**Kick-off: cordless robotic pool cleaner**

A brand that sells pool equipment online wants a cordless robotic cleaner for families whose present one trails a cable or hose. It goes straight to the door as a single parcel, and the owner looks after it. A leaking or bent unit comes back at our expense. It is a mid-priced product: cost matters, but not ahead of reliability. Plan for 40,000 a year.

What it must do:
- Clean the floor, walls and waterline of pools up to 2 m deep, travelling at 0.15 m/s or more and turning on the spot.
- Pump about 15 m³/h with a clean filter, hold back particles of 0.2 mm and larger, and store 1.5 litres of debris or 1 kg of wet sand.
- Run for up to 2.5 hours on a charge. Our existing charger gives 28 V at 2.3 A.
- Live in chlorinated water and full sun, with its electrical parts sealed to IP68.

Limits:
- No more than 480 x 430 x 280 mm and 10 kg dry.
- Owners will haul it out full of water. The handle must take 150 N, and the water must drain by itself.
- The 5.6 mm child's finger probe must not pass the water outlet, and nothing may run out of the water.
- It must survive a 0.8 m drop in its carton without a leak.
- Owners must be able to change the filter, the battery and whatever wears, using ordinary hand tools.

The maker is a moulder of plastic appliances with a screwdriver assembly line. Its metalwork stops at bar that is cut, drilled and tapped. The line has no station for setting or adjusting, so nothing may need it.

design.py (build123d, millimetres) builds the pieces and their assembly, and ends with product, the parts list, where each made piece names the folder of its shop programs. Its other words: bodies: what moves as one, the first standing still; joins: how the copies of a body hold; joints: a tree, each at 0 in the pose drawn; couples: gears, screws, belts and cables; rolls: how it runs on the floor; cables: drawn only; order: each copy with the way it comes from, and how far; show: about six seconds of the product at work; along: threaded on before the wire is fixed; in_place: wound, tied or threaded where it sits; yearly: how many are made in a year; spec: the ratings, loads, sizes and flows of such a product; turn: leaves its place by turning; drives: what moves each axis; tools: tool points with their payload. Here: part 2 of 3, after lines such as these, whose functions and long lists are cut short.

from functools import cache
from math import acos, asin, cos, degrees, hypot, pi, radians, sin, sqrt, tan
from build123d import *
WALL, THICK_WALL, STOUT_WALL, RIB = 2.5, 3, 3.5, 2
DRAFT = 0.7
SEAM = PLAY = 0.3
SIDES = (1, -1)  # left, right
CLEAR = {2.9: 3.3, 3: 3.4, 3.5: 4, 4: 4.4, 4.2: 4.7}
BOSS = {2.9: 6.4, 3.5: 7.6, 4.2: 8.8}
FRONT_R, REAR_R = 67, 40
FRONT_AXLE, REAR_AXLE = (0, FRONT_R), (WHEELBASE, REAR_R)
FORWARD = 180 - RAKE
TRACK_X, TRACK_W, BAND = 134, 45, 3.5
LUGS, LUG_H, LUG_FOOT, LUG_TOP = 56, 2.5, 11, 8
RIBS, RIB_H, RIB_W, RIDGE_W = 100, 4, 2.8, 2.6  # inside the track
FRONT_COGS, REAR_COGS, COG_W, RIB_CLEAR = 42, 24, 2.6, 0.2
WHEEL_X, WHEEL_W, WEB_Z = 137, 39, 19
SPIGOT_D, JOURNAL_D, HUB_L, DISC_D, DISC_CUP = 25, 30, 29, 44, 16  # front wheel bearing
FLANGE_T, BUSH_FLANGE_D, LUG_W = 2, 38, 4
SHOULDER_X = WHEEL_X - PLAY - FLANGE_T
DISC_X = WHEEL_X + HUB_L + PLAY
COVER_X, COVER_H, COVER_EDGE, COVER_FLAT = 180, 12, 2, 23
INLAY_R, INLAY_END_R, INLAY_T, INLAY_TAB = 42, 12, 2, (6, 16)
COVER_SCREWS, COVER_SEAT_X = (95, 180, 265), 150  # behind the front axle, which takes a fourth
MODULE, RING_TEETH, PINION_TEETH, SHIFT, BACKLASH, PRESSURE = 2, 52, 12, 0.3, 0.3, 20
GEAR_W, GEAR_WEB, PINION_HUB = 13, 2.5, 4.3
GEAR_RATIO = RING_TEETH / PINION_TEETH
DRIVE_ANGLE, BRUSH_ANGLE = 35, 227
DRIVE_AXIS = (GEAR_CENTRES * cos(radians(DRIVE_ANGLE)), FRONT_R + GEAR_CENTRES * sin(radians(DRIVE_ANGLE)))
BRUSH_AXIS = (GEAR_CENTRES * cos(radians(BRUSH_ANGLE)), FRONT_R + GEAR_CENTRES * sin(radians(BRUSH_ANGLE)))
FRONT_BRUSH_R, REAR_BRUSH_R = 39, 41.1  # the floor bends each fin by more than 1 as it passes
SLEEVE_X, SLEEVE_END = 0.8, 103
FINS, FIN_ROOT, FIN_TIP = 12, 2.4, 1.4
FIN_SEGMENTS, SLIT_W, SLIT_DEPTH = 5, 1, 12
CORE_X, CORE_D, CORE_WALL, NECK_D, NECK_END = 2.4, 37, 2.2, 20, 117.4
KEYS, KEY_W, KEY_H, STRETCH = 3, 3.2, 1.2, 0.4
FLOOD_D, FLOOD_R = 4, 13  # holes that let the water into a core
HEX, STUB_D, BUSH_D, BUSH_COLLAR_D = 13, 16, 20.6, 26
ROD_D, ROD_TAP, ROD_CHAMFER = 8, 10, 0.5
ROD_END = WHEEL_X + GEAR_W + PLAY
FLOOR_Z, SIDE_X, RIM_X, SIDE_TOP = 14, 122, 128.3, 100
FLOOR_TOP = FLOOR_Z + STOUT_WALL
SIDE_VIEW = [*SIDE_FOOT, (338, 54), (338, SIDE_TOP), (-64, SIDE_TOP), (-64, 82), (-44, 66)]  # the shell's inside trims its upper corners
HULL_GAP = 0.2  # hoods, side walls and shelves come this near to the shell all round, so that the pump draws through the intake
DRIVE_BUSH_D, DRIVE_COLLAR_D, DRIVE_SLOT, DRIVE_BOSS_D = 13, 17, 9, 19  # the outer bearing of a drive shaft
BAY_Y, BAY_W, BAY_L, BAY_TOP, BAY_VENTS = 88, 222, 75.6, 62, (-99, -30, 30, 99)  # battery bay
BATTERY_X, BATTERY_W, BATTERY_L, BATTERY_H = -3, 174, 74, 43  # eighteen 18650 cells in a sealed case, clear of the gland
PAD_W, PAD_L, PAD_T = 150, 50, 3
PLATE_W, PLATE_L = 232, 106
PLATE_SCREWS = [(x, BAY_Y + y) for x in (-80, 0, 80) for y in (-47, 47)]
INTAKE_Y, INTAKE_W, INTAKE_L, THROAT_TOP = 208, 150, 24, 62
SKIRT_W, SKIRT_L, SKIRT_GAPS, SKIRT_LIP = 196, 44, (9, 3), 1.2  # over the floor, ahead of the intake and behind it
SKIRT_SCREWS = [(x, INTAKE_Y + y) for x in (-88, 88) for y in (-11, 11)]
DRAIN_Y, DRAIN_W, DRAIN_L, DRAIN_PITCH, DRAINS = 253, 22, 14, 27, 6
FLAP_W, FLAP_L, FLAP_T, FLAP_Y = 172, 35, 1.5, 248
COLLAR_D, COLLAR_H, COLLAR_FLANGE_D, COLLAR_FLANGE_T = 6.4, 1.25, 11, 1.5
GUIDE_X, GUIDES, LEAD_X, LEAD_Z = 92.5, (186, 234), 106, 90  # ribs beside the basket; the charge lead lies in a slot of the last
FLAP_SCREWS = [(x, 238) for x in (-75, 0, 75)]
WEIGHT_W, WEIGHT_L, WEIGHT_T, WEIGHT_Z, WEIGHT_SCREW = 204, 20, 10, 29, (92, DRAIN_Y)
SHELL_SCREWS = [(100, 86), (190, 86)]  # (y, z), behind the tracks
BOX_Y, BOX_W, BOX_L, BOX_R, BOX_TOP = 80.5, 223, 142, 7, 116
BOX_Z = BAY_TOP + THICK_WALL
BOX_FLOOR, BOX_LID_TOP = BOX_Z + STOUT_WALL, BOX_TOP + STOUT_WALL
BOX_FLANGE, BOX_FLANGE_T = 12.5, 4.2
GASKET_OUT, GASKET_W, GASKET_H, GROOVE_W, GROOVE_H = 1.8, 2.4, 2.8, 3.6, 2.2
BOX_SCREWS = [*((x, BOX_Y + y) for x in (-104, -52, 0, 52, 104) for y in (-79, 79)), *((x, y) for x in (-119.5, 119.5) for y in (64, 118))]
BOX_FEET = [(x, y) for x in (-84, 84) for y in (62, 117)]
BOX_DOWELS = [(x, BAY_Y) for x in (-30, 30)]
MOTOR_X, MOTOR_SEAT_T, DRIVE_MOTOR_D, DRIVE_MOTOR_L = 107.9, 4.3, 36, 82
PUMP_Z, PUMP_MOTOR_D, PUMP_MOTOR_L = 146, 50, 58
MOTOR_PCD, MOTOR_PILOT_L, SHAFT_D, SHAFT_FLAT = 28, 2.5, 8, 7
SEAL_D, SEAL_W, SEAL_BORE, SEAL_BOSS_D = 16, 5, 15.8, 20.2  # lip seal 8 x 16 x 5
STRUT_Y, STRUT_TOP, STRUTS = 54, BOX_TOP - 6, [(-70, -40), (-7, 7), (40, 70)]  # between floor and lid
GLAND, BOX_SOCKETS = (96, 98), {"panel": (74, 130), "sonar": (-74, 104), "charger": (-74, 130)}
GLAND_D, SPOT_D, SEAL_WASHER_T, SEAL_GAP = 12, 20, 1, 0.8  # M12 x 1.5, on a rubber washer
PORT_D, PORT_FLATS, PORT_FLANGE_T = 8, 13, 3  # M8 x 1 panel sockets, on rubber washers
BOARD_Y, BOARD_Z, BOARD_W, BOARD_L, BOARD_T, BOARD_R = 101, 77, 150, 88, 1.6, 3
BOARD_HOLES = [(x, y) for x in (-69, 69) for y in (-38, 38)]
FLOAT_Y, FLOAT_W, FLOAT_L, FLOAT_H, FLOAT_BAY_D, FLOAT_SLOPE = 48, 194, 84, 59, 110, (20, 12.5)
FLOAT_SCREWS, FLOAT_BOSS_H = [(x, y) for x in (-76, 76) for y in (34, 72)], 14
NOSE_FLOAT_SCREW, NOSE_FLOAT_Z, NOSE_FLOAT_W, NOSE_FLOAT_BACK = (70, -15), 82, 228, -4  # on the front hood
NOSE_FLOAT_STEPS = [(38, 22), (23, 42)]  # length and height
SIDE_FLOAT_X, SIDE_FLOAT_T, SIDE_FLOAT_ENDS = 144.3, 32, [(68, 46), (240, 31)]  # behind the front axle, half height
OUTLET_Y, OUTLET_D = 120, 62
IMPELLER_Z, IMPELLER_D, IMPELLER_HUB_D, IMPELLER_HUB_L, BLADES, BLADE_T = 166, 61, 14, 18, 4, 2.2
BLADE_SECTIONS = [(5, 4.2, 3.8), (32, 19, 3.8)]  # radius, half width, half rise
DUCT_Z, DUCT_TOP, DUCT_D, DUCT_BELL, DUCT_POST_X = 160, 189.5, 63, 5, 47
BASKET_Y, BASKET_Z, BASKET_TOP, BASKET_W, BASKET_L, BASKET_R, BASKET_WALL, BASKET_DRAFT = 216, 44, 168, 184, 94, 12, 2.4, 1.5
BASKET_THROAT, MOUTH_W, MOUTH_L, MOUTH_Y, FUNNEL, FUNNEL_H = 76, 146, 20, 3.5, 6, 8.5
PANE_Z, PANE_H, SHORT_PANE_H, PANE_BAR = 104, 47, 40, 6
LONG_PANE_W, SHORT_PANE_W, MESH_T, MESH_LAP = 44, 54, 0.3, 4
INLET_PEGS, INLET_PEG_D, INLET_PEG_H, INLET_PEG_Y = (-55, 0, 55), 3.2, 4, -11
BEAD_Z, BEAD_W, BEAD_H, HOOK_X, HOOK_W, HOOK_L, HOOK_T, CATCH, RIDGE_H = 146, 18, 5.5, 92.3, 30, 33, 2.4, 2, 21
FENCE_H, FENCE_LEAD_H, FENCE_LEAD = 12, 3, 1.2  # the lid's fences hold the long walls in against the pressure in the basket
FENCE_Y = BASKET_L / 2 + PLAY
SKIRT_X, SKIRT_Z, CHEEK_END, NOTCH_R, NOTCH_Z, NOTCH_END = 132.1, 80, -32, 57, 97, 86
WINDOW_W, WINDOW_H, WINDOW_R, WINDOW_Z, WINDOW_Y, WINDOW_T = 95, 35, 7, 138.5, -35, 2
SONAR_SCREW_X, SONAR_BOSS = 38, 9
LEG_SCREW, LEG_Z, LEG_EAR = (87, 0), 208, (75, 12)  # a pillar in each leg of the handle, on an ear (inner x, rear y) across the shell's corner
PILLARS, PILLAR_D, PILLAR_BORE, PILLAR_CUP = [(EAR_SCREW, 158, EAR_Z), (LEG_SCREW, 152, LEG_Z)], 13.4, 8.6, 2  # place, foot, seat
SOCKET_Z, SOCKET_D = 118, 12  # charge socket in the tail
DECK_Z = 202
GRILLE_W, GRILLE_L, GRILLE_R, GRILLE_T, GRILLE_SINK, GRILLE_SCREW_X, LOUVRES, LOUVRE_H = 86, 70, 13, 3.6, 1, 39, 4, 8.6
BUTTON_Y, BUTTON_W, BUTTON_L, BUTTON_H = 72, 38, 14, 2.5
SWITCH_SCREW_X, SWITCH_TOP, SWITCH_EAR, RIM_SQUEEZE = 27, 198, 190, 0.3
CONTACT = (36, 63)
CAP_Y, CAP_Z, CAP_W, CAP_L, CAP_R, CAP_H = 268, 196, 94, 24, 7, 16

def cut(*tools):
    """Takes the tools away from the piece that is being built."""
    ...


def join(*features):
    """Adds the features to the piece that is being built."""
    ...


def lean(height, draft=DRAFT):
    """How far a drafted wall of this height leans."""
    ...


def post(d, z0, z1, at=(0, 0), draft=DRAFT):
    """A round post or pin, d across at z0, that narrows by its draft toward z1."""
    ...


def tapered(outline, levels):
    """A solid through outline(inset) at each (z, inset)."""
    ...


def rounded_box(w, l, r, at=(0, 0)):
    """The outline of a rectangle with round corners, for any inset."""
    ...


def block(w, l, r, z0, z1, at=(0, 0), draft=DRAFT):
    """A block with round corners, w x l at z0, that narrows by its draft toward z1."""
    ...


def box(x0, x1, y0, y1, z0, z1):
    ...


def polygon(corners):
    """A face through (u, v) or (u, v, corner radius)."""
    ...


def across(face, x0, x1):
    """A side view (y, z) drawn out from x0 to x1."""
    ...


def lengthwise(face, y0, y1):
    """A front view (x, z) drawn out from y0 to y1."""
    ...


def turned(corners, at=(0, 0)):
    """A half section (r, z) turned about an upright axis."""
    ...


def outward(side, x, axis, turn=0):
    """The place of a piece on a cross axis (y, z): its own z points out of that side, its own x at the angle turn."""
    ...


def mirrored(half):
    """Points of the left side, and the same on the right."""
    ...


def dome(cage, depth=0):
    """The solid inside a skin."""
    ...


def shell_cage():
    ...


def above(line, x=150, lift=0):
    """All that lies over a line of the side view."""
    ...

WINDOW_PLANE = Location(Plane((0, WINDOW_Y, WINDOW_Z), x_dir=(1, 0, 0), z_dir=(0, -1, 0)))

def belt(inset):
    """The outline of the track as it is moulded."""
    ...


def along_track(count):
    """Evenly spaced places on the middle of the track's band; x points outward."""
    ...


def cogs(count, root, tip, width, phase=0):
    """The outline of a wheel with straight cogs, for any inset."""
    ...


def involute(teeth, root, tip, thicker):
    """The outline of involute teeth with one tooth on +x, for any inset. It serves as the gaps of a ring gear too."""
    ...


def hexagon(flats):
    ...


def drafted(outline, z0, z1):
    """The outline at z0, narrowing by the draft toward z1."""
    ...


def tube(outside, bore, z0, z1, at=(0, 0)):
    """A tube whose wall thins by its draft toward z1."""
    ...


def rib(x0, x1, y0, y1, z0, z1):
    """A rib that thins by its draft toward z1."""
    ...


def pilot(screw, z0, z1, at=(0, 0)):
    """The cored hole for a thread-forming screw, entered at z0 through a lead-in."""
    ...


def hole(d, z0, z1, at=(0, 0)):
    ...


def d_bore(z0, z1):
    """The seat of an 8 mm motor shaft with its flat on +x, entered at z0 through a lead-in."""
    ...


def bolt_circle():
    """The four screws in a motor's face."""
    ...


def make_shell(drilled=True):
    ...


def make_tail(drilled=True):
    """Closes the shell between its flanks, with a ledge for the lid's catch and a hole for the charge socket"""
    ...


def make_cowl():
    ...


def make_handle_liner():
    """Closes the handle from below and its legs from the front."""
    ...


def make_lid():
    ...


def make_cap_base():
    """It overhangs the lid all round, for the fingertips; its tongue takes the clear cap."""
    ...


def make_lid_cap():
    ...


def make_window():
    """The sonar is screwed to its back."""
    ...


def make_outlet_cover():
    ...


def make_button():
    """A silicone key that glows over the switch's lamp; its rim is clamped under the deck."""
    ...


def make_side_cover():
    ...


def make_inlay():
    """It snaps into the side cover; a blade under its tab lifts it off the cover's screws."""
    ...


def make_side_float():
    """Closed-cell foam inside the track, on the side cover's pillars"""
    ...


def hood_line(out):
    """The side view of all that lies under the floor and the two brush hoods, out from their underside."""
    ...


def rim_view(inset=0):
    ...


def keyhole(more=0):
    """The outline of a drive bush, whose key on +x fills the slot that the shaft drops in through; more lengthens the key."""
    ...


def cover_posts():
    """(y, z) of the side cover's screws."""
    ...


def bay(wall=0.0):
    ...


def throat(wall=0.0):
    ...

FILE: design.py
def side_cores(side):
    """The holes through a side wall: seats of the bushes, and pilots for the shell's screws."""
    seat = tapered(keyhole(3), [(2, -lean(2)), (NECK_END - RIM_X, lean(RIM_X - NECK_END))])
    return [*(outward(side, SHOULDER_X, at) * post(BUSH_D, 0, NECK_END - SHOULDER_X) for at in (BRUSH_AXIS, REAR_AXLE)), outward(side, RIM_X, DRIVE_AXIS, 90) * seat,
            *(outward(side, SIDE_X, at) * pilot(3.5, SKIRT_X - WALL - 0.05 - SIDE_X, -5) for at in SHELL_SCREWS)]


def bush_lugs(z):
    """They key a brush bush's collar."""
    return [rib(-LUG_W / 2, LUG_W / 2, way * (BUSH_D / 2 + 0.6), way * (BUSH_COLLAR_D / 2 - 0.4), z, z + 1.6) for way in SIDES]


def make_chassis():
    """A tub that hangs between the tracks, with a hood over each brush"""
    inner = SIDE_X - STOUT_WALL
    between = lambda low, high: lengthwise(polygon([(-low, 0), (low, 0), (high, 110), (-high, 110)]), -70, 360)
    under, over = across(hood_line(0), -130, 130), across(hood_line(1), -130, 130)
    flare = lean(110) / 2
    from_below = [(3.5, at) for at in PLATE_SCREWS + SKIRT_SCREWS + FLAP_SCREWS]
    with BuildPart() as chassis:
        add(across(polygon(SIDE_VIEW), -SIDE_X, SIDE_X))
        cut(between(inner + flare, inner - flare) & under, between(inner - flare, inner + flare).cut(over))
        # A shelf along the top of each side wall closes the hull
        join(*(outward(side, SIDE_X, (0, SIDE_TOP)) * rib(-70, 350, -side * THICK_WALL, 0, 0, 10) for side in SIDES))
        add(dome(shell_cage, WALL + HULL_GAP), mode=Mode.INTERSECT)
        # Rim, axle spigot, bearings and screw posts on each side
        reach, taper = RIM_X - SIDE_X, lean(RIM_X - SIDE_X)
        rim = Plane.YZ.offset(SIDE_X) * tapered(rim_view, [(0, 0), (reach, taper)]).cut(tapered(rim_view, [(0, WALL), (reach, WALL - taper)]))
        rim = rim.cut(above([(-70, SIDE_TOP - 1), (350, SIDE_TOP - 1)]))
        shoulder, end = SHOULDER_X - SIDE_X, DISC_X - SIDE_X
        for side in SIDES:
            axle = outward(side, SIDE_X, FRONT_AXLE, FORWARD)
            join(rim if side > 0 else rim.mirror(Plane.YZ), axle * tube(SPIGOT_D + 2 * lean(shoulder), SPIGOT_D - 6, 0, end - 1), axle * tube(BUSH_FLANGE_D, BUSH_FLANGE_D - 5.4, 0, shoulder),
                 axle * post(BOSS[4.2] + 0.4, 0, end - DISC_CUP), outward(side, SIDE_X, DRIVE_AXIS) * post(DRIVE_BOSS_D, 0, reach),
                 *(axle * rib(way * (BUSH_FLANGE_D / 2 - 2.3), way * (BUSH_FLANGE_D / 2 - 0.5), -LUG_W / 2, LUG_W / 2, shoulder, shoulder + 1.6) for way in SIDES),
                 *(outward(side, SIDE_X, at) * feature for at in (BRUSH_AXIS, REAR_AXLE) for feature in (post(BUSH_COLLAR_D, 0, shoulder), *bush_lugs(shoulder))),
                 *(outward(side, SIDE_X, at) * post(BOSS[3.5] + 0.4, 0, SKIRT_X - WALL - 0.05 - SIDE_X) for at in SHELL_SCREWS),
                 *(outward(side, SIDE_X, at) * feature for at in cover_posts() for feature in (post(BOSS[4.2], 0, COVER_SEAT_X - SIDE_X), rib(-11, 11, -1, 1, 0, 22), rib(-1, 1, -11, 11, 0, 22))))
            cut(axle * pilot(4.2, end - DISC_CUP, 0),
                *side_cores(side),
                *(outward(side, SIDE_X, at) * pilot(4.2, COVER_SEAT_X - SIDE_X, 0) for at in cover_posts()))
        # Battery bay, intake throat, ribs for the basket, and bosses for the screws from below
        join(bay(WALL), throat(WALL), *(post(BOSS[screw], FLOOR_Z + 1, FLOOR_Z + 14, at) for screw, at in from_below),
             *(rib(x - 1.2, x + 1.2, INTAKE_Y + way * (INTAKE_L / 2 + 1), INTAKE_Y + way * 32, FLOOR_Z + 1, BASKET_Z) for x in (-60, 60) for way in SIDES))
        join(*(rib(side * GUIDE_X, side * (SIDE_X - 1), y - 1.7, y + 1.7, FLOOR_Z + 1, LEAD_Z + 5.5) for side in SIDES for y in GUIDES))
        cut(block(4.3, 6, 0.5, LEAD_Z - 2.4, SIDE_TOP, (-LEAD_X, GUIDES[-1]), -DRAFT))
        # Bosses for the trim weight and the nose float
        seat = NOSE_FLOAT_Z + FLOAT_BOSS_H
        join(*(post(BOSS[4.2], FLOOR_Z + 1, WEIGHT_Z, at) for at in mirrored([WEIGHT_SCREW])), *(post(BOSS[3.5] + 0.3, NOSE_FLOAT_Z - 3, seat, at) for at in mirrored([NOSE_FLOAT_SCREW])))
        cut(*(pilot(4.2, WEIGHT_Z, FLOOR_TOP - 1, at) for at in mirrored([WEIGHT_SCREW])), *(pilot(3.5, seat, seat - 13, at) for at in mirrored([NOSE_FLOAT_SCREW])))
        cut(bay(), throat(), *(pilot(screw, FLOOR_Z, FLOOR_Z + 12, at) for screw, at in from_below))
        join(*(rib(x - 1, x + 1, BAY_Y - BAY_L / 2 - 0.5, BAY_Y + BAY_L / 2 + 0.5, BAY_TOP + 1, FLOOR_Z + BATTERY_H + PAD_T - 1) for x in (-60, 0, 60)))
        cut(*(hole(d, BAY_TOP - 1, BOX_Z + 1, at) for d, spots in ((CLEAR[3.5], BOX_FEET), (4.2, BOX_DOWELS), (SPOT_D, [GLAND])) for at in spots),
            *(block(DRAIN_W, DRAIN_L, 3, FLOOR_Z - 1, FLOOR_TOP + 1, ((k - (DRAINS - 1) / 2) * DRAIN_PITCH, DRAIN_Y)) for k in range(DRAINS)))
        # Notches that let the air out of the battery bay
        cut(*(block(4, 8, 1, BAY_TOP - 2, BOX_Z + 1, (x, BAY_Y + BAY_L / 2), -DRAFT) for x in BAY_VENTS))
    return chassis.part


def make_battery_plate():
    """Six screws hold it under the battery"""
    with BuildPart() as plate:
        add(block(PLATE_W, PLATE_L, 8, 0, -WALL, draft=2))
        # Ribs that enter the bay and keep the battery from sliding
        join(*(Pos(BATTERY_X, 0) * rib(side * (BATTERY_W / 2 + 0.2), side * (BATTERY_W / 2 + 2.2), 8, BAY_L / 2 - 1, 0, 8) for side in SIDES),
             *(rib(side * (BAY_W / 2 - 2.4), side * (BAY_W / 2 - 0.4), -30, 30, 0, 4) for side in SIDES))
        cut(*(hole(CLEAR[3.5], -WALL, 0, (x, y - BAY_Y)) for x, y in PLATE_SCREWS))
    return plate.part


def make_battery_pad():
    """The bay's ribs squeeze it by a third and hold the battery down on its plate"""
    with BuildPart() as pad:
        with BuildSketch():
            RectangleRounded(PAD_W, PAD_L, 3)
        extrude(amount=PAD_T)
    return pad.part


def make_collar_washer():
    """The screw clamps its collar, and its flange squeezes the skirt or flap by a sixth"""
    with BuildPart() as washer:
        join(post(COLLAR_FLANGE_D, 0, COLLAR_FLANGE_T), post(COLLAR_D, 0, -COLLAR_H))
        cut(hole(CLEAR[3.5], -COLLAR_H, COLLAR_FLANGE_T))
    return washer.part


def make_trim_weight():
    """Keeps the rear brush down under water"""
    with BuildPart() as weight:
        Box(WEIGHT_W, WEIGHT_L, WEIGHT_T, align=(Align.CENTER, Align.CENTER, Align.MIN))
        with Locations(*mirrored([(WEIGHT_SCREW[0], 0, WEIGHT_T)])):
            Hole(CLEAR[4.2] / 2)
    return weight.part


def make_skirt():
    """Leaves and seeds pass under its short front lip, and the soft rear lip gathers them at the intake"""
    with BuildPart() as skirt:
        add(block(SKIRT_W, SKIRT_L, 4, 0, -WALL))
        cut(block(INTAKE_W, INTAKE_L, 4, 1, -WALL - 1, draft=-DRAFT),
            *(hole(d, -WALL, z, (x, y - INTAKE_Y)) for x, y in SKIRT_SCREWS for d, z in ((COLLAR_D + PLAY, 0), (COLLAR_FLANGE_D + 0.6, -FLAP_T))))
        join(*(rib(k * 23.5 + 1, k * 23.5 + 22.5, way * (SKIRT_L / 2 - 0.5), way * (SKIRT_L / 2 - 0.5 - SKIRT_LIP), -1, gap - FLOOR_Z) for k in range(-4, 4) for way, gap in zip((-1, 1), SKIRT_GAPS)))
    return skirt.part


def make_drain_flap():
    """Suction holds it shut; it falls open when the robot is lifted"""
    with BuildPart() as flap:
        with BuildSketch():
            RectangleRounded(FLAP_W, FLAP_L, 3)
            with Locations(*((x, y - FLAP_Y) for x, y in FLAP_SCREWS)):
                Circle((COLLAR_D + PLAY) / 2, mode=Mode.SUBTRACT)
        extrude(amount=FLAP_T)
    return flap.part


# Tracks, wheels and gears

BAND_IN = LUG_H + BAND


def track_pockets():
    """The rooms between the track's ribs: those that open inward, and those that open outward. What is left of each is a side ridge."""
    tooth = polygon([(0, -RIB_W / 2 - 0.3), (0, RIB_W / 2 + 0.3), (-BAND / 2 - RIB_H - 1, RIB_W / 2 - 0.5), (-BAND / 2 - RIB_H - 1, -RIB_W / 2 + 0.5)])
    with BuildSketch() as gaps:
        add(belt(BAND_IN))
        add([belt(BAND_IN + RIB_H), *(place * tooth for place in along_track(RIBS))], mode=Mode.SUBTRACT)
    faces = [(face.center(), face) for face in gaps.faces()]
    ordered = [min(faces, key=lambda f: (f[0] - place.position).length)[1] for place in along_track(2 * RIBS)[1::2]]
    return [[Solid.extrude(Pos(0, 0, z) * face, (0, 0, TRACK_W - RIDGE_W)) for face in ordered[k::2]] for k, z in enumerate((0, RIDGE_W))]


def make_track():
    """80 Shore A."""
    lug = polygon([(BAND / 2 - 0.8, -LUG_FOOT / 2 - 0.3), (BAND / 2 + LUG_H + 0.5, -LUG_TOP / 2), (BAND / 2 + LUG_H + 0.5, LUG_TOP / 2), (BAND / 2 - 0.8, LUG_FOOT / 2 + 0.3)])
    inward, outward_pockets = track_pockets()
    with BuildPart() as track:
        with BuildSketch():
            add([belt(LUG_H), *(place * lug for place in along_track(LUGS))])
            add(belt(BAND_IN + RIB_H), mode=Mode.SUBTRACT)
        extrude(amount=TRACK_W)
        add(tapered(belt, [(0, LUG_H - 0.4), (LUG_H, 0), (TRACK_W - LUG_H, 0), (TRACK_W, LUG_H - 0.4)]), mode=Mode.INTERSECT)
        cut(*inward, *outward_pockets)
    return track.part


def wheel_rim(radius, count, phase=0):
    """Cogs that stand between the track's ribs. The rim is crowned by its draft, which centres the track."""
    tip, middle = radius - BAND_IN, WHEEL_W / 2
    return tapered(cogs(count, tip - RIB_H - RIB_CLEAR, tip, COG_W, phase), [(0, lean(middle)), (middle, 0), (WHEEL_W, lean(middle))])


def make_front_wheel():
    """Four spokes, and a ring gear inside the rim"""
    pitch = MODULE * RING_TEETH / 2
    ring = involute(RING_TEETH, pitch - MODULE * (0.85 - SHIFT), pitch + MODULE * (1.25 + SHIFT), BACKLASH)
    rim_in, web_top = pitch + MODULE * (1.25 + SHIFT), WEB_Z + WALL
    with BuildPart() as wheel:
        add(wheel_rim(FRONT_R, FRONT_COGS, 0.5))
        cut(drafted(ring, 0, WEB_Z), post(2 * rim_in - 0.2, WHEEL_W, web_top))
        join(post(JOURNAL_D + 6.4, WEB_Z + 1, 0), post(JOURNAL_D + 6, WEB_Z + 1, HUB_L))
        with BuildSketch(Plane.XY.offset(WEB_Z)) as windows:
            Circle(pitch - 5)
            Circle(JOURNAL_D / 2 + 10, mode=Mode.SUBTRACT)
            with PolarLocations(0, 2, 0, 180):
                Rectangle(2 * pitch, 20, mode=Mode.SUBTRACT)
            fillet(windows.vertices(), 5)
        extrude(amount=WALL, mode=Mode.SUBTRACT)
        join(*(Rot(0, 0, 90 * k) * rib(DISC_D / 2 - 5, rim_in + 1, y - 1, y + 1, web_top - 1, HUB_L - 2) for k in range(4) for y in (-4.5, 4.5)))
        cut(post(JOURNAL_D + PLAY, 0, HUB_L), Solid.make_cone(JOURNAL_D / 2 + 0.8, JOURNAL_D / 2 - 0.2, 1))
    return wheel.part


def hex_socket(z0, z1):
    """Takes an end of the brush adapter, through a lead-in at z0."""
    way = 1 if z1 > z0 else -1
    return tapered(hexagon(HEX + 0.2), [(z0, -0.4), (z0 + way * 0.5, 0), (z1, lean(z1 - z0) - 0.01)])


def make_rear_wheel():
    rim_in, web = REAR_R - BAND_IN - RIB_H - THICK_WALL, GEAR_W - GEAR_WEB
    with BuildPart() as wheel:
        add(wheel_rim(REAR_R, REAR_COGS))
        cut(post(2 * rim_in + 0.6, 0, web), post(2 * rim_in + 0.6, WHEEL_W, GEAR_W))
        join(post(NECK_D, web + 1, 0), *(Rot(0, 0, 60 * k) * rib(NECK_D / 2 - 1, rim_in + 1, -1, 1, web + 1, 2) for k in range(6)))
        cut(hex_socket(0, web), hole(ROD_D + PLAY, web, GEAR_W))
    return wheel.part


PINION_PITCH = MODULE * PINION_TEETH / 2
pinion_outline = involute(PINION_TEETH, PINION_PITCH - MODULE * (1.25 - SHIFT), PINION_PITCH + MODULE * (1 + SHIFT), -BACKLASH / 2)


def make_drive_pinion():
    web = GEAR_W - GEAR_WEB
    with BuildPart() as pinion:
        join(drafted(pinion_outline, 0, GEAR_W), post(SHAFT_D + 6, 0, -PINION_HUB))
        cut(d_bore(-PINION_HUB, web), hole(CLEAR[4], web, GEAR_W), tube(16.4, 12.6, GEAR_W, GEAR_WEB))
    return pinion.part


def make_brush_pinion():
    web = GEAR_W - GEAR_WEB
    with BuildPart() as pinion:
        add(drafted(pinion_outline, 0, GEAR_W))
        cut(hex_socket(0, web), hole(ROD_D + PLAY, web, GEAR_W))
    return pinion.part


def make_drive_bush():
    """Carries the drive shaft next to its pinion, which keeps it in; its key shuts the slot in the side wall"""
    inner, collar = NECK_END + 1.5 - RIM_X, WHEEL_X - PINION_HUB - PLAY - RIM_X
    with BuildPart() as bush:
        join(tapered(keyhole(), [(0, -0.03), (inner, lean(inner) - 0.03)]), post(DRIVE_COLLAR_D, 0, collar).cut(box(DRIVE_BUSH_D / 2 + 0.2, DRIVE_COLLAR_D, -10, 10, 0, collar)))
        cut(post(SHAFT_D + 0.2, collar, inner, draft=-0.55), Solid.make_cone(SHAFT_D / 2 + 0.8, SHAFT_D / 2 - 0.2, 1, Plane.XY.offset(inner)))
        cut(block(2, DRIVE_SLOT - 4.4, 0.5, inner, -RIB, (DRIVE_BUSH_D / 2 + 0.6, 0)))
    return bush.part


def make_wheel_bush():
    """Two lugs of the chassis key its flange, and it keys the disc"""
    length = DISC_X - SHOULDER_X
    with BuildPart() as bush:
        join(post(BUSH_FLANGE_D, 0, FLANGE_T), post(JOURNAL_D + 2 * lean(FLANGE_T + PLAY), 0, length))
        cut(post(SPIGOT_D + PLAY, 0, length), Solid.make_cone(SPIGOT_D / 2 + 0.8, SPIGOT_D / 2 - 0.2, 1))
        cut(*(box(way * (BUSH_FLANGE_D / 2 - 2.5), way * BUSH_FLANGE_D, -LUG_W / 2 - 0.2, LUG_W / 2 + 0.2, 0, FLANGE_T) for way in SIDES))
        cut(box(-JOURNAL_D, JOURNAL_D, -LUG_W / 2 - 0.2, LUG_W / 2 + 0.2, length - FLANGE_T - 0.3, length))
    return bush.part


def make_wheel_disc():
    """Its cup enters the axle spigot and takes the side cover's front pillar"""
    with BuildPart() as disc:
        join(post(DISC_D, 0, WALL, draft=2), post(SPIGOT_D - 5.6, 0, -DISC_CUP, draft=1.5),
             *(rib(way * (SPIGOT_D / 2 + 0.1), way * (JOURNAL_D / 2 - 0.6), -LUG_W / 2, LUG_W / 2, 0, -FLANGE_T) for way in SIDES))
        cut(post(SPIGOT_D - 10.2, WALL, WALL - DISC_CUP, draft=1.5), hole(CLEAR[4.2], -DISC_CUP, 0))
    return disc.part


# Brushes

def core_skin(z0, z1, out=0.0):
    """The tapered outside of a brush core, from z0 to z1 along the roller, with out more on its radius."""
    return post(CORE_D + 2 * out - 2 * lean(1) * (z0 - CORE_X), z0, z1)


def core_keys(play=0.0):
    taper = lean(SLEEVE_END - CORE_X)
    r, w = CORE_D / 2 + KEY_H + play, KEY_W / 2 + play
    key = lambda drop: polygon([(CORE_D / 2 - 1 - drop, -w + drop * 0.8), (r - drop, -w + drop * 0.8), (r - drop, w - drop * 0.8), (CORE_D / 2 - 1 - drop, w - drop * 0.8)])
    return [Rot(0, 0, 360 * k / KEYS) * tapered(key, [(SLEEVE_X if play else CORE_X, 0), (SLEEVE_END, taper)]) for k in range(KEYS)]


def sleeve(radius):
    """A soft sleeve with rows of slit fins; it is stretched over its core."""
    root, step = CORE_D / 2, (SLEEVE_END - SLEEVE_X) / FIN_SEGMENTS
    with BuildPart() as part:
        with BuildSketch(Plane.XY.offset(SLEEVE_X)):
            with PolarLocations(0, FINS, 180 / FINS):
                Polygon((root, -FIN_ROOT / 2), (radius - 0.02, -FIN_TIP / 2), (radius - 0.02, FIN_TIP / 2), (root, FIN_ROOT / 2), align=None)
        extrude(amount=SLEEVE_END - SLEEVE_X)
        cut(*(hole(2 * radius + 2, z - SLIT_W / 2, z + SLIT_W / 2).cut(hole(2 * (radius - SLIT_DEPTH), 0, SLEEVE_END)) for z in (SLEEVE_X + k * step for k in range(1, FIN_SEGMENTS))))
        add(core_skin(SLEEVE_X, SLEEVE_END, THICK_WALL))
        cut(core_skin(SLEEVE_X, SLEEVE_END, -STRETCH), *core_keys(0.05))
    return part.part


def make_front_sleeve():
    return sleeve(FRONT_BRUSH_R)


def make_rear_sleeve():
    return sleeve(REAR_BRUSH_R)


def make_brush_core():
    with BuildPart() as core:
        join(core_skin(CORE_X, SLEEVE_END), *core_keys(), post(NECK_D, SLEEVE_END, NECK_END))
        cut(core_skin(CORE_X, SLEEVE_END - WALL, -CORE_WALL), hex_socket(NECK_END, SLEEVE_END), hole(ROD_D + 2 * PLAY, SLEEVE_END - WALL, SLEEVE_END))
        with Locations((0, 0, SLEEVE_END)), PolarLocations(FLOOD_R, 4):
            Hole(FLOOD_D / 2, WALL)
    return core.part


def make_core_plug():
    """Carries the inner end of a core on the through rod; the other half's plug keeps it in"""
    with BuildPart() as plug:
        join(post(CORE_D - 2 * STRETCH - 0.4, CORE_X, CORE_X - 2.2), core_skin(CORE_X, CORE_X + 12, 0.03 - CORE_WALL))
        cut(post(CORE_D - 4 * CORE_WALL - 0.6, CORE_X, CORE_X + 12, draft=-DRAFT))
        add(post(ROD_D + 5.4, CORE_X - 1, CORE_X + 12))
        cut(post(ROD_D + 0.2, CORE_X + 12, 0, draft=-DRAFT))
    return plug.part


def make_brush_adapter():
    """A journal between two hexagons: one in the core, one in the pinion or rear wheel"""
    inner, neck, outer = SLEEVE_END + PLAY - WHEEL_X, NECK_END - WHEEL_X, GEAR_W - GEAR_WEB - 0.2
    with BuildPart() as adapter:
        join(post(STUB_D, 0, neck), drafted(hexagon(HEX), neck, inner), drafted(hexagon(HEX), 0, outer))
        cut(post(ROD_D + 0.3, -10, inner, draft=-0.55), post(ROD_D + 0.3, -10, outer, draft=-0.55))
    return adapter.part


def make_brush_bush():
    """Lugs key it, and the pinion or wheel keeps it in"""
    inner = NECK_END + PLAY - SHOULDER_X
    with BuildPart() as bush:
        join(post(BUSH_COLLAR_D, 0, FLANGE_T), post(BUSH_D + 0.06, 0, inner))
        cut(post(STUB_D + PLAY, FLANGE_T, inner), Solid.make_cone(STUB_D / 2, STUB_D / 2 + 0.7, 0.7, Plane.XY.offset(FLANGE_T - 0.7)))
        cut(*(box(-LUG_W / 2 - 0.2, LUG_W / 2 + 0.2, way * (BUSH_D / 2 + 0.35), way * BUSH_COLLAR_D, 0, FLANGE_T) for way in SIDES))
    return bush.part


def make_brush_rod():
    """Both halves of a roller turn on it; tapped M4 at each end"""
    with BuildPart() as rod:
        Cylinder(ROD_D / 2, 2 * ROD_END)
        chamfer(rod.edges().filter_by(GeomType.CIRCLE), ROD_CHAMFER)
        for way in SIDES:
            bore = [(0, 0), (2, 0), (2, ROD_TAP), (1.65, ROD_TAP), (1.65, ROD_TAP + 4), (0, ROD_TAP + 5)]
            cut(turned([(r, way * (ROD_END - depth)) for r, depth in bore]))
    return rod.part


# Motor box and pump

box_outline = rounded_box(BOX_W, BOX_L, BOX_R, (0, BOX_Y))


def box_ring(middle, width, z0, z1):
    """A ring round the box's mouth, its middle that far outside the wall."""
    return tapered(box_outline, [(z0, -middle - width / 2), (z1, -middle - width / 2 + 0.05)]).cut(tapered(box_outline, [(z0, -middle + width / 2), (z1, -middle + width / 2 - 0.05)]))


SEAL_BOSS = MOTOR_PILOT_L + SEAL_W + 0.6


def shaft_port():
    """Cuts for a motor's pilot, its lip seal and its four screws; the motor's face lies at z = 0."""
    bore = turned([(0, 0), (SEAL_BORE / 2, 0), (SEAL_BORE / 2, SEAL_BOSS - 0.6), (SEAL_D / 2 + 0.3, SEAL_BOSS), (0, SEAL_BOSS)])
    return [bore, *(hole(CLEAR[3], 0, MOTOR_SEAT_T, at) for at in bolt_circle())]


def make_motor_box():
    flange, grow = BOX_TOP - BOX_FLANGE_T, lean(BOX_TOP - BOX_Z)
    board_bosses = [(x, BOARD_Y + y) for x, y in BOARD_HOLES]
    ports = [outward(side, MOTOR_X, DRIVE_AXIS) for side in SIDES]
    y, z = DRIVE_AXIS
    with BuildPart() as case:
        add(tapered(box_outline, [(BOX_Z, 0), (BOX_TOP, -grow)]))
        add(tapered(box_outline, [(BOX_TOP, -BOX_FLANGE), (flange, 0.1 - BOX_FLANGE)]))
        join(*(post(BOSS[3.5], flange + 1, BOX_TOP - 15, at) for at in BOX_SCREWS), *(post(4, BOX_Z, BOX_Z - WALL, at, 5) for at in BOX_DOWELS))
        cut(tapered(box_outline, [(BOX_FLOOR, STOUT_WALL), (BOX_TOP, STOUT_WALL - grow)]), box_ring(GASKET_OUT, GROOVE_W, BOX_TOP, BOX_TOP - GROOVE_H))
        # Seats for the gearmotors, each with a land that squares the motor against the draft, and bosses for their seals
        seat = lambda height: MOTOR_X + lean(1, 0.55) * (height - z + 13)
        pads = [lengthwise(polygon([(side * seat(BOX_FLOOR - 1), BOX_FLOOR - 1), (side * (MOTOR_X + 2), BOX_FLOOR - 1), (side * (MOTOR_X + 2), z + 19), (side * seat(z + 19), z + 19)]), y - 17, y + 19) for side in SIDES]
        join(*pads, *(box(side * MOTOR_X, side * (MOTOR_X + 1), y - 15, y + 15, z + 8.5, z + 11.3) for side in SIDES),
             *(port * post(DRIVE_MOTOR_D, 1, MOTOR_SEAT_T, draft=3) for port in ports), *(port * post(SEAL_BOSS_D, 1, SEAL_BOSS) for port in ports))
        join(*(post(BOSS[3.5], BOX_FLOOR - 1, BOX_Z + 14, at) for at in BOX_FEET), *(post(BOSS[2.9], BOX_FLOOR - 1, BOARD_Z, at) for at in board_bosses),
             *(rib(x - 1, x + 1, BOX_Y - BOX_L / 2 + 2, BOX_Y + BOX_L / 2 - 2, BOX_FLOOR - 1, BOX_FLOOR + 3) for x in (-50, 0, 50)))
        # Struts on which the lid's cross rib lands under the water's pressure
        join(*(rib(x0, x1, STRUT_Y - 1.7, STRUT_Y + 1.7, BOX_FLOOR - 1, STRUT_TOP - PLAY) for x0, x1 in STRUTS))
        cut(*(port * tool for port in ports for tool in shaft_port()), *(pilot(3.5, BOX_TOP, BOX_TOP - 13, at) for at in BOX_SCREWS), *(pilot(3.5, BOX_Z, BOX_Z + 11.5, at) for at in BOX_FEET),
            *(pilot(2.9, BOARD_Z, BOX_FLOOR - 0.5, at) for at in board_bosses), hole(GLAND_D + PLAY, BOX_Z, BOX_FLOOR, GLAND), hole(SPOT_D, BOX_Z + WALL, BOX_FLOOR, GLAND))
    return case.part


def make_box_gasket():
    """The lid squeezes it by a fifth"""
    with BuildPart() as gasket:
        add(box_ring(GASKET_OUT, GASKET_W, 0, GASKET_H))
    return gasket.part


def turret(wall=0.0):
    """The dry room for the pump motor in the box's lid."""
    return post(PUMP_MOTOR_D + 4 + 2 * wall, BOX_TOP, PUMP_Z + wall * MOTOR_SEAT_T / STOUT_WALL, (0, OUTLET_Y), 1.5)


def make_box_lid():
    port, posts = Pos(0, OUTLET_Y, PUMP_Z), mirrored([(DUCT_POST_X, OUTLET_Y)])
    front, rear, half = BOX_Y - BOX_L / 2 + 4.5, BOX_Y + BOX_L / 2 - 4.5, BOX_W / 2 - 4.5
    with BuildPart() as lid:
        add(tapered(box_outline, [(BOX_TOP, -BOX_FLANGE), (BOX_LID_TOP, 0.1 - BOX_FLANGE)]))
        # A lip that enters the box, and ribs against the water's pressure
        join(box_ring(-4.3, RIB, BOX_TOP, BOX_TOP - 4), *(rib(x - 1, x + 1, front, rear, BOX_TOP, BOX_TOP - 6.5) for x in (-86, -62, -33, 33, 62, 86)),
             *(rib(-half, half, y - 1, y + 1, BOX_TOP, STRUT_TOP) for y in (STRUT_Y, 84)))
        join(turret(STOUT_WALL), port * post(SEAL_BOSS_D, 1, SEAL_BOSS), *(post(12, BOX_TOP, DUCT_Z - 14, at) for at in posts), *(post(BOSS[3.5], DUCT_Z - 15, DUCT_Z, at) for at in posts),
             *(post(BOSS[3.5] + 0.3, BOX_LID_TOP, BOX_LID_TOP + FLOAT_BOSS_H, at) for at in FLOAT_SCREWS))
        cut(turret(), post(PUMP_MOTOR_D + 4, BOX_TOP, BOX_TOP - 8, (0, OUTLET_Y), -DRAFT), *(port * tool for tool in shaft_port()), *(post(7, BOX_TOP, DUCT_Z - 16.5, at) for at in posts), *(pilot(3.5, DUCT_Z, DUCT_Z - 13.5, at) for at in posts),
            *(hole(CLEAR[3.5], BOX_TOP, BOX_LID_TOP, at) for at in BOX_SCREWS), *(pilot(3.5, BOX_LID_TOP + FLOAT_BOSS_H, BOX_LID_TOP + 0.5, at) for at in FLOAT_SCREWS),
            *(hole(PORT_D + PLAY, BOX_TOP, BOX_LID_TOP, at) for at in BOX_SOCKETS.values()))
        # Collars that keep the sockets from turning
        flange, top = hexagon(PORT_FLATS + PLAY), BOX_LID_TOP + PORT_FLANGE_T
        collar = tapered(flange, [(BOX_LID_TOP, -RIB), (top, 0.1 - RIB)]).cut(tapered(flange, [(BOX_LID_TOP, 0), (top, -0.1)]))
        join(*(Pos(*at) * collar for at in BOX_SOCKETS.values()))
    return lid.part


def blade_section(radius, half, rise, below, over):
    return Plane.YZ.offset(radius) * polygon([(-half, IMPELLER_HUB_L / 2 + rise - below), (half, IMPELLER_HUB_L / 2 - rise - below), (half, IMPELLER_HUB_L / 2 - rise + over), (-half, IMPELLER_HUB_L / 2 + rise + over)])


def make_impeller():
    with BuildPart() as impeller:
        for k in range(BLADES):
            loft([Rot(0, 0, 360 * k / BLADES) * blade_section(*section, BLADE_T / 2, BLADE_T / 2) for section in BLADE_SECTIONS], ruled=True)
        add(hole(IMPELLER_D, 0, IMPELLER_HUB_L), mode=Mode.INTERSECT)
        join(*(post(IMPELLER_HUB_D, IMPELLER_HUB_L / 2, end) for end in (0, IMPELLER_HUB_L)))
        cut(d_bore(0, IMPELLER_HUB_L - GEAR_WEB), hole(CLEAR[4], 0, IMPELLER_HUB_L))
    return impeller.part

def make_pump_duct():
    """A bell mouth and a tube round the impeller"""
    r, high = DUCT_D / 2, DUCT_TOP - DUCT_Z
    waist = r + lean(high - DUCT_BELL)
    with BuildPart() as duct:
        with BuildSketch(Plane.XZ):
            with BuildLine():
                RadiusArc((waist + DUCT_BELL, 0), (waist, DUCT_BELL), DUCT_BELL + 0.2)
                Polyline((waist, DUCT_BELL), (r, high), (r + WALL, high), (waist + WALL, DUCT_BELL + 1), (waist + DUCT_BELL + 1, WALL), (waist + DUCT_BELL + 1.1, 0), (waist + DUCT_BELL, 0))
            make_face()
        revolve(axis=Axis.Z)
        add(block(2 * DUCT_POST_X + 13, 16, 6, 0, WALL - 0.1).cut(hole(2 * (waist + DUCT_BELL + 0.5), 0, WALL)))
        join(*(tube(11.6, BOSS[3.5] + 0.1, 0, -2, at) for at in mirrored([(DUCT_POST_X, 0)])))
        cut(*(hole(CLEAR[3.5], 0, WALL, at) for at in mirrored([(DUCT_POST_X, 0)])))
    return duct.part


def float_holes(spots, height):
    """For the bosses that carry a float, and for their screws and washers."""
    return [tool for at in spots for tool in (post(BOSS[3.5] + 0.8, 0, FLOAT_BOSS_H + 1, at), post(13, FLOAT_BOSS_H + 0.6, height, at, -1))]


def make_top_float():
    """Closed-cell foam, screwed on to the box's lid ahead of the pump"""
    (run, fall), front = FLOAT_SLOPE, FLOAT_Y - FLOAT_L / 2
    with BuildPart() as foam:
        add(block(FLOAT_W, FLOAT_L, 10, 0, FLOAT_H, (0, FLOAT_Y), 2))
        cut(post(FLOAT_BAY_D, 0, FLOAT_H, (0, OUTLET_Y), -2), above([(front, FLOAT_H - fall), (front + 2 * run, FLOAT_H + fall)]), *float_holes(FLOAT_SCREWS, FLOAT_H))
        # Room for the shell's ears
        cut(*(block(60, 40, 3, PILLARS[1][1] - 3 - BOX_LID_TOP, FLOAT_H, (side * (LEG_EAR[0] + 27), LEG_EAR[1] - 18), -2) for side in SIDES))
    return foam.part


def make_nose_float():
    """Closed-cell foam, screwed on to the front hood: it lightens the nose for the wall"""
    with BuildPart() as foam:
        join(*(block(NOSE_FLOAT_W, length, 6, 0, height, (0, NOSE_FLOAT_BACK - length / 2), 2) for length, height in NOSE_FLOAT_STEPS))
        cut(*float_holes(mirrored([NOSE_FLOAT_SCREW]), NOSE_FLOAT_STEPS[-1][1]), Pos(0, 0, -NOSE_FLOAT_Z) * across(hood_line(1), -130, 130))
    return foam.part


def make_main_board():
    with BuildPart() as board:
        with BuildSketch():
            RectangleRounded(BOARD_W, BOARD_L, BOARD_R)
            with Locations(*BOARD_HOLES):
                Circle(1.6, mode=Mode.SUBTRACT)
        extrude(amount=BOARD_T)
    return board.part


# Filter

def basket_room(wall):
    """The basket's outside, or with its wall the room in it."""
    return block(BASKET_W - 2 * wall, BASKET_L - 2 * wall, BASKET_R - wall, BASKET_TOP, BASKET_Z + wall, (0, BASKET_Y), BASKET_DRAFT)


def basket_throat(wall):
    """Fits over the chassis's throat, which its funnel finds."""
    outline = rounded_box(INTAKE_W + 2 * (WALL + wall), INTAKE_L + 2 * (WALL + wall), 4 + WALL + wall, (0, INTAKE_Y))
    snug = lambda z: (z, lean(z - FLOOR_Z) - 0.25)
    return tapered(outline, [(BASKET_Z, -FUNNEL), snug(BASKET_Z + FUNNEL_H), snug(BASKET_THROAT - BASKET_WALL + wall)])


def basket_wall(turn):
    """The middle of the panes on a wall's inner face: z points into the basket, y up. Turn 0 is the front wall."""
    half = (BASKET_W if turn % 180 else BASKET_L) / 2 - BASKET_WALL - lean(BASKET_TOP - PANE_Z, BASKET_DRAFT)
    lower = PANE_H - SHORT_PANE_H if turn % 180 else 0
    return Pos(0, BASKET_Y, PANE_Z) * Rot(0, 0, turn) * Pos(0, -half) * Rot(BASKET_DRAFT, 0, 0) * Rot(90, 0, 0) * Rot(0, 180, 0) * Pos(0, -lower)


def mesh_place(turn):
    return basket_wall(turn) * Pos(0, 0, -MESH_T)


def basket_meshes():
    """The four panels as they lie on the mould's core."""
    return [mesh_place(turn) * (make_short_mesh() if turn % 180 else make_long_mesh()) for turn in range(0, 360, 90)]


def make_basket():
    """A frame with windows on four sides, moulded over their mesh"""
    panes = [(turn, k * (LONG_PANE_W + PANE_BAR), LONG_PANE_W, PANE_H) for turn in (0, 180) for k in (-1, 0, 1)] + [(turn, 0, SHORT_PANE_W, SHORT_PANE_H) for turn in (90, 270)]
    root, tip = BASKET_W / 2 - 1, HOOK_X + 0.3 + CATCH
    bead = lambda side: polygon([(side * root, BEAD_Z), (side * tip, BEAD_Z), (side * tip, BEAD_Z + 0.6), (side * root, BEAD_Z + BEAD_H)])
    with BuildPart() as basket:
        add(basket_room(0))
        join(*(lengthwise(bead(side), BASKET_Y - BEAD_W / 2, BASKET_Y + BEAD_W / 2) for side in SIDES))
        cut(basket_room(BASKET_WALL))
        add(basket_throat(BASKET_WALL))
        cut(basket_throat(0), block(MOUTH_W, MOUTH_L, 4, BASKET_THROAT - 3, BASKET_THROAT + 1, (0, INTAKE_Y + MOUTH_Y)))
        join(*(post(INLET_PEG_D, BASKET_THROAT, BASKET_THROAT + INLET_PEG_H, (x, INTAKE_Y + INLET_PEG_Y)) for x in INLET_PEGS))
        cut(*(basket_wall(turn) * block(w, h, 3, 0.1, -BASKET_WALL - 0.5, (x, way * (h + PANE_BAR) / 2), -3) for turn, x, w, h in panes for way in SIDES))
        cut(*basket_meshes())
    return basket.part


def mesh_panel(width, pane_h):
    with BuildPart() as panel:
        with BuildSketch():
            RectangleRounded(width + 2 * MESH_LAP, 2 * pane_h + PANE_BAR + 2 * MESH_LAP, 3)
        extrude(amount=MESH_T)
    return panel.part


def make_long_mesh():
    return mesh_panel(3 * LONG_PANE_W + 2 * PANE_BAR, PANE_H)


def make_short_mesh():
    return mesh_panel(SHORT_PANE_W, SHORT_PANE_H)


def make_inlet_flap():
    """The flow lifts it; it keeps the dirt in when the pump stops"""
    with BuildPart() as flap:
        with BuildSketch():
            RectangleRounded(MOUTH_W + 8, 33, 3)
            with Locations(*((x, INLET_PEG_Y) for x in INLET_PEGS)):
                Circle(INLET_PEG_D / 2 - 0.1, mode=Mode.SUBTRACT)
        extrude(amount=FLAP_T)
    return flap.part


def make_flap_bar():
    """Welded on to the basket's pegs over the inlet flap"""
    high = INLET_PEG_H - FLAP_T
    with BuildPart() as bar:
        add(block(INTAKE_W - 10, 7.6, 2, 0, high))
        cut(*(hole(INLET_PEG_D, 0, high, (x, 0)) for x in INLET_PEGS))
    return bar.part


def hook_face(side):
    """The inner face of a hook of the basket's lid, from the front; its end turns out for a fingertip."""
    knee = 6 - HOOK_L
    return [(side * x, z) for x, z in ((HOOK_X, 0), (HOOK_X + lean(knee), knee), (HOOK_X + 3.3, -HOOK_L))]


def make_basket_lid():
    """Its ridge is the basket's grip, and the basket's rim stands between its lip and a fence along each long side. At each end a stirrup hangs over a bead of the basket, and a fingertip pulls it off with 10 N"""
    outline, catch = rounded_box(BASKET_W, BASKET_L, BASKET_R), BEAD_Z - 0.2 - BASKET_TOP
    edge, knee, reach = FENCE_Y + BASKET_WALL, FENCE_H - FENCE_LEAD_H, BASKET_W / 2 - BASKET_R
    fence = [(FENCE_Y, 0), (FENCE_Y + lean(knee), -knee), (FENCE_Y + FENCE_LEAD, -FENCE_H), (edge - lean(FENCE_H), -FENCE_H), (edge, 0)]
    with BuildPart() as lid:
        add(block(2 * (HOOK_X + HOOK_T), 2 * edge, HOOK_X + HOOK_T - reach, 0, BASKET_WALL, draft=0))
        join(*(across(polygon([(way * y, z) for y, z in fence]), -reach, reach) for way in SIDES))
        join(tapered(outline, [(0, BASKET_WALL + 0.3), (-5, BASKET_WALL + 0.7)]).cut(tapered(outline, [(0, BASKET_WALL + 2.3), (-5, BASKET_WALL + 2.2)])), block(100, 18, 8, 0, RIDGE_H, draft=4))
        cut(block(100 - 2 * BASKET_WALL, 18 - 2 * BASKET_WALL, 6, 0, RIDGE_H - BASKET_WALL, draft=4), hole(1.5, 0, RIDGE_H))
        for side in SIDES:
            face = hook_face(side)
            add(lengthwise(polygon([*face, *((x + side * HOOK_T, z) for x, z in face[::-1])]), -HOOK_W / 2, HOOK_W / 2))
            cut(box(side * HOOK_X, side * (HOOK_X + 5), -BEAD_W / 2 - 0.5, BEAD_W / 2 + 0.5, catch, catch + BEAD_H))
    return lid.part


# Bought parts

GLAND_L, SOCKET_L, PORT_THREAD_L, BATTERY_LEAD = 22, 12, 9, 5
BARREL_L, PLUG_D, PLUG_L = {8: 7, 12: 9}, {8: 9.7, 12: 14.5}, {8: 32, 12: 42}  # M8 (IEC 61076-2-104) and M12 (IEC 61076-2-101) connectors
PLUG_X, PLUG_Y, PLUG_Z, TERMINAL_L, TERMINAL_T = 102.5, 58, 23, 12, 0.8


def pan_screw(d, length, head, height, point):
    """A pan head screw with a cross recess."""
    with BuildPart() as screw:
        add(turned([(0, -length), (d / 2 - min(point, 0.4 * d), -length), (d / 2, point - length), (d / 2, 0), (head / 2, 0), (head / 2, height / 2), (head / 3, height), (0, height)]))
        cut(box(-head / 4, head / 4, -d / 9, d / 9, height / 2, height), box(-d / 9, d / 9, -head / 4, head / 4, height / 2, height))
    return screw.part


def tapping_screw(d, length):
    return pan_screw(d, length, 1.9 * d, 0.83 * d, 0.8 * d)


def make_contact():
    """ISO 7380 M3 x 8."""
    with BuildPart() as screw:
        add(turned([(0, -8), (1.15, -8), (1.5, -7.6), (1.5, 0), (2.85, 0), (2.85, 0.25), (2.6, 0.66), (1.15, 1.65), (0, 1.65)]))
    return screw.part


def nut(d, flats, height):
    with BuildPart() as part:
        extrude(hexagon(flats)(), amount=height)
        cut(hole(d, 0, height))
    return part.part


def ring(bore, outside, height):
    with BuildPart() as part:
        with BuildSketch():
            Circle(outside / 2)
            Circle(bore / 2, mode=Mode.SUBTRACT)
        extrude(amount=height)
    return part.part


def make_gland():
    """Cable gland M12 x 1.5, its seal tightened on the battery's lead."""
    r = BATTERY_LEAD / 2
    with BuildPart() as gland:
        add(turned([(r + 0.2, -8), (6, -8), (6, 5.5), (8.35, 5.5), (8.35, 16), (6, GLAND_L), (r, GLAND_L), (r, 12), (r + 0.2, 12)]))
        add(nut(GLAND_D - 1, 15, 3.5))
    return gland.part


def barrel(d, z):
    """The half section of a connector's threaded barrel that stands on z."""
    return [(d / 2, z), (d / 2, z + BARREL_L[d]), (3 * d / 8, z + BARREL_L[d]), (3 * d / 8, z + 1), (0, z + 1)]


def plug_end(d):
    """How far a plug stands beyond the barrel that it is screwed on to."""
    return PLUG_L[d] - BARREL_L[d] + 1.5


def make_box_socket():
    """A potted M8 panel socket with its hexagon on z = 0."""
    with BuildPart() as socket:
        add(turned([(0, -SOCKET_L), (3, -SOCKET_L), (3, -PORT_THREAD_L), (PORT_D / 2, -PORT_THREAD_L), *barrel(PORT_D, PORT_FLANGE_T)]))
        extrude(hexagon(PORT_FLATS)(), amount=PORT_FLANGE_T)
    return socket.part


def make_plug(d):
    """A straight moulded plug on the barrel's end at z = 0."""
    r, core, mouth, end = PLUG_D[d] / 2, 3 * d / 8 - 0.1, 1.5 - BARREL_L[d], plug_end(d)
    with BuildPart() as plug:
        add(turned([(0, mouth + 0.5), (core, mouth + 0.5), (core, 0), (d / 2, 0), (d / 2, mouth), (r, mouth), (r, 4), (r - 0.5, 4), (r - 0.5, end - 8), (3.2, end), (0, end)]))
    return plug.part


def make_terminal():
    """A crimped ring terminal M3; its lead leaves along x."""
    with BuildPart() as terminal:
        join(hole(6, 0, TERMINAL_T), box(0, 7, -1.5, 1.5, 0, TERMINAL_T), Solid.make_cylinder(1.6, TERMINAL_L - 6, Plane((6, 0, 1.8), z_dir=(1, 0, 0))))
        cut(hole(3.2, 0, TERMINAL_T))
    return terminal.part


def motor_case(d, length, steps):
    """A motor behind its face at z = 0, with a pilot and four M3 holes; steps are the grooves between its sections."""
    with BuildPart() as case:
        Cylinder(d / 2, length, align=(Align.CENTER, Align.CENTER, Align.MAX))
        chamfer(case.edges().filter_by(GeomType.CIRCLE), 0.8)
        add(hole(SEAL_BORE - 0.2, 0, MOTOR_PILOT_L))
        cut(hole(SHAFT_D + 0.06, -20, MOTOR_PILOT_L), *(hole(3, -8, 0, at) for at in bolt_circle()), *(hole(d + 2, -z, 1 - z).cut(hole(d - 1, -length, 0)) for z in steps))
    return case.part


def motor_shaft(length, flat):
    """An 8 mm stainless shaft with a flat and an M4 hole in its end."""
    with BuildPart() as shaft:
        add(hole(SHAFT_D, -19.9, length))
        chamfer(shaft.edges().sort_by(Axis.Z)[-1], 0.4)
        cut(box(SHAFT_FLAT - SHAFT_D / 2, SHAFT_D, -SHAFT_D, SHAFT_D, length - flat, length), hole(4, length - 10, length))
    return shaft.part


def make_battery():
    """A sealed pack with its M12 socket at the left end."""
    x, y = PLUG_X, PLUG_Y - BAY_Y
    with BuildPart() as battery:
        add(block(BATTERY_W, BATTERY_L, 4, 0, BATTERY_H, (BATTERY_X, 0), 0))
        add(block(30, 6.8, 2, 1, 17, (x - 7.5, y - 3.4), 0))
        add(Pos(x, y, PLUG_Z - FLOOR_Z) * Rot(-90, 0, 0) * turned([(0, 0), *barrel(12, 0)]))
    return battery.part


def potted_unit(w, l, height, ear_x, ear_z):
    """A potted module under z = 0 with two ears, whose tops lie at ear_z."""
    with BuildPart() as unit:
        add(block(w, l, 3, 0, -height, draft=0))
        add(block(2 * ear_x + 8, 9, 3, ear_z, ear_z - RIB, draft=0))
        cut(*(hole(CLEAR[2.9], -height, 0, at) for at in mirrored([(ear_x, 0)])))
    return unit.part


def make_charge_socket():
    """With its cap on."""
    with BuildPart() as socket:
        add(turned([(0, -16), (4, -16), (4, -11), (SOCKET_D / 2, -11), (SOCKET_D / 2, 0), (9.5, 0), (9.5, 2.5), (8, 2.5), (8, 6), (7, 7), (0, 7)]))
    return socket.part


# Places

UPSIDE_DOWN = Rot(180, 0, 0)
SONAR_BACK, SONAR_H, SWITCH_L, SWITCH_H, LEAD_OUT_X, LOCK_NUT_H, PORT_NUT_H = -WINDOW_T - 2.5, 16, 21, 12, 14, 4.5, 3


def meshed(angle):
    """How a pinion at this angle from the front axle is turned to mesh with the ring gear."""
    return angle - (angle - FORWARD) * GEAR_RATIO


def downward(spots, z):
    return [Pos(*at, z) for at in spots]


def upward(spots, z):
    return [Pos(*at, z) * UPSIDE_DOWN for at in spots]


def on_drives(x):
    return [outward(side, x, DRIVE_AXIS, meshed(DRIVE_ANGLE)) for side in SIDES]


def on_front_axle(x):
    return [outward(side, x, FRONT_AXLE, FORWARD) for side in SIDES]


def on_front_brush(x):
    return [outward(side, x, BRUSH_AXIS, meshed(BRUSH_ANGLE)) for side in SIDES]


def on_rear_axle(x):
    return [outward(side, x, REAR_AXLE, FORWARD + 180 / REAR_COGS) for side in SIDES]


def on_brushes(x):
    return on_front_brush(x) + on_rear_axle(x)


def on_socket(name):
    """The end of a box socket's barrel."""
    return Pos(*BOX_SOCKETS[name], BOX_LID_TOP + SEAL_GAP + PORT_FLANGE_T + BARREL_L[PORT_D])


def on_contacts():
    """Under the deck; x points forward and inward."""
    return [Pos(side * CONTACT[0], CONTACT[1], DECK_Z - WALL) * Rot(0, 0, -90 - side * 45) * UPSIDE_DOWN for side in SIDES]


if __name__ == "__main__":
    track, front_wheel, rear_wheel, side_cover, inlay = make_track(), make_front_wheel(), make_rear_wheel(), make_side_cover(), make_inlay()
    drive_pinion, brush_pinion, wheel_bush, wheel_disc = make_drive_pinion(), make_brush_pinion(), make_wheel_bush(), make_wheel_disc()
    front_sleeve, rear_sleeve, core, core_plug = make_front_sleeve(), make_rear_sleeve(), make_brush_core(), make_core_plug()
    adapter, brush_bush, rod = make_brush_adapter(), make_brush_bush(), make_brush_rod()
    side_float, collar_washer, long_mesh, short_mesh = make_side_float(), make_collar_washer(), make_long_mesh(), make_short_mesh()
    drive_motor = motor_case(DRIVE_MOTOR_D, DRIVE_MOTOR_L, (34, 74))
    drive_shaft = motor_shaft(WHEEL_X + GEAR_W - GEAR_WEB - MOTOR_X, 15)
    pump_shaft = motor_shaft(IMPELLER_Z + IMPELLER_HUB_L - GEAR_WEB - PUMP_Z, IMPELLER_HUB_L - GEAR_WEB)
    socket, plug, terminal, seal_washer = make_box_socket(), make_plug(PORT_D), make_terminal(), ring(PORT_D, 12, SEAL_WASHER_T)
    seal, lock_nut, washer = ring(SHAFT_D, SEAL_D, SEAL_W), nut(GLAND_D, 17, LOCK_NUT_H), ring(4.3, 12, 1)
    drive_bush, port_nut, bonded_seal = make_drive_bush(), nut(PORT_D, PORT_FLATS, PORT_NUT_H), ring(3.6, 7.5, 1)
    contact, contact_nut = make_contact(), nut(3, 5.5, 4)
    small_screw, screw, big_screw, long_screw = tapping_screw(2.9, 9.5), tapping_screw(3.5, 13), tapping_screw(4.2, 16), tapping_screw(4.2, 19)
    motor_screw, end_screw = pan_screw(3, 10, 5.6, 2.4, 0.36), pan_screw(4, 8, 8, 3.1, 0.48)
    motor_faces = [*(outward(side, MOTOR_X, DRIVE_AXIS) for side in SIDES), Pos(0, OUTLET_Y, PUMP_Z)]
    gland, ports = upward([GLAND], BOX_Z)[0], downward(BOX_SOCKETS.values(), BOX_LID_TOP)
    floor_fixings = upward(SKIRT_SCREWS + FLAP_SCREWS, FLOOR_Z - COLLAR_H)
    float_fixings = downward(FLOAT_SCREWS, BOX_LID_TOP + FLOAT_BOSS_H) + downward(mirrored([NOSE_FLOAT_SCREW]), NOSE_FLOAT_Z + FLOAT_BOSS_H)
    sonar_ear = -WINDOW_T - SONAR_BOSS

    assembly = Compound(children=[
        make_chassis(),  # Chassis-1
        make_shell(),  # Shell-1
        make_tail(),  # Tail-1
        make_cowl(),  # Cowl-1
        make_handle_liner(),  # Handle liner-1
        make_lid(),  # Lid-1
        Pos(0, CAP_Y, CAP_Z) * make_lid_cap(),  # Lid cap-1
        Pos(0, CAP_Y, CAP_Z) * make_cap_base(),  # Cap base-1
        WINDOW_PLANE * make_window(),  # Window-1
        Pos(0, OUTLET_Y, DECK_Z - GRILLE_SINK) * make_outlet_cover(),  # Outlet cover-1
        Pos(0, BUTTON_Y, SWITCH_TOP) * make_button(),  # Button-1
        *[place * track for place in on_front_axle(TRACK_X)],  # Track
        *[place * side_cover for place in on_front_axle(COVER_X)],  # Side cover
        *[place * inlay for place in on_front_axle(COVER_X + COVER_H - INLAY_T)],  # Inlay
        *[place * side_float for place in on_front_axle(SIDE_FLOAT_X)],  # Side float
        *[place * front_wheel for place in on_front_axle(WHEEL_X)],  # Front wheel
        *[place * wheel_bush for place in on_front_axle(SHOULDER_X)],  # Wheel bush
        *[place * wheel_disc for place in on_front_axle(DISC_X)],  # Wheel disc
        *[place * rear_wheel for place in on_rear_axle(WHEEL_X)],  # Rear wheel
        *[place * drive_pinion for place in on_drives(WHEEL_X)],  # Drive pinion
        *[outward(side, RIM_X, DRIVE_AXIS, 90) * drive_bush for side in SIDES],  # Drive bush
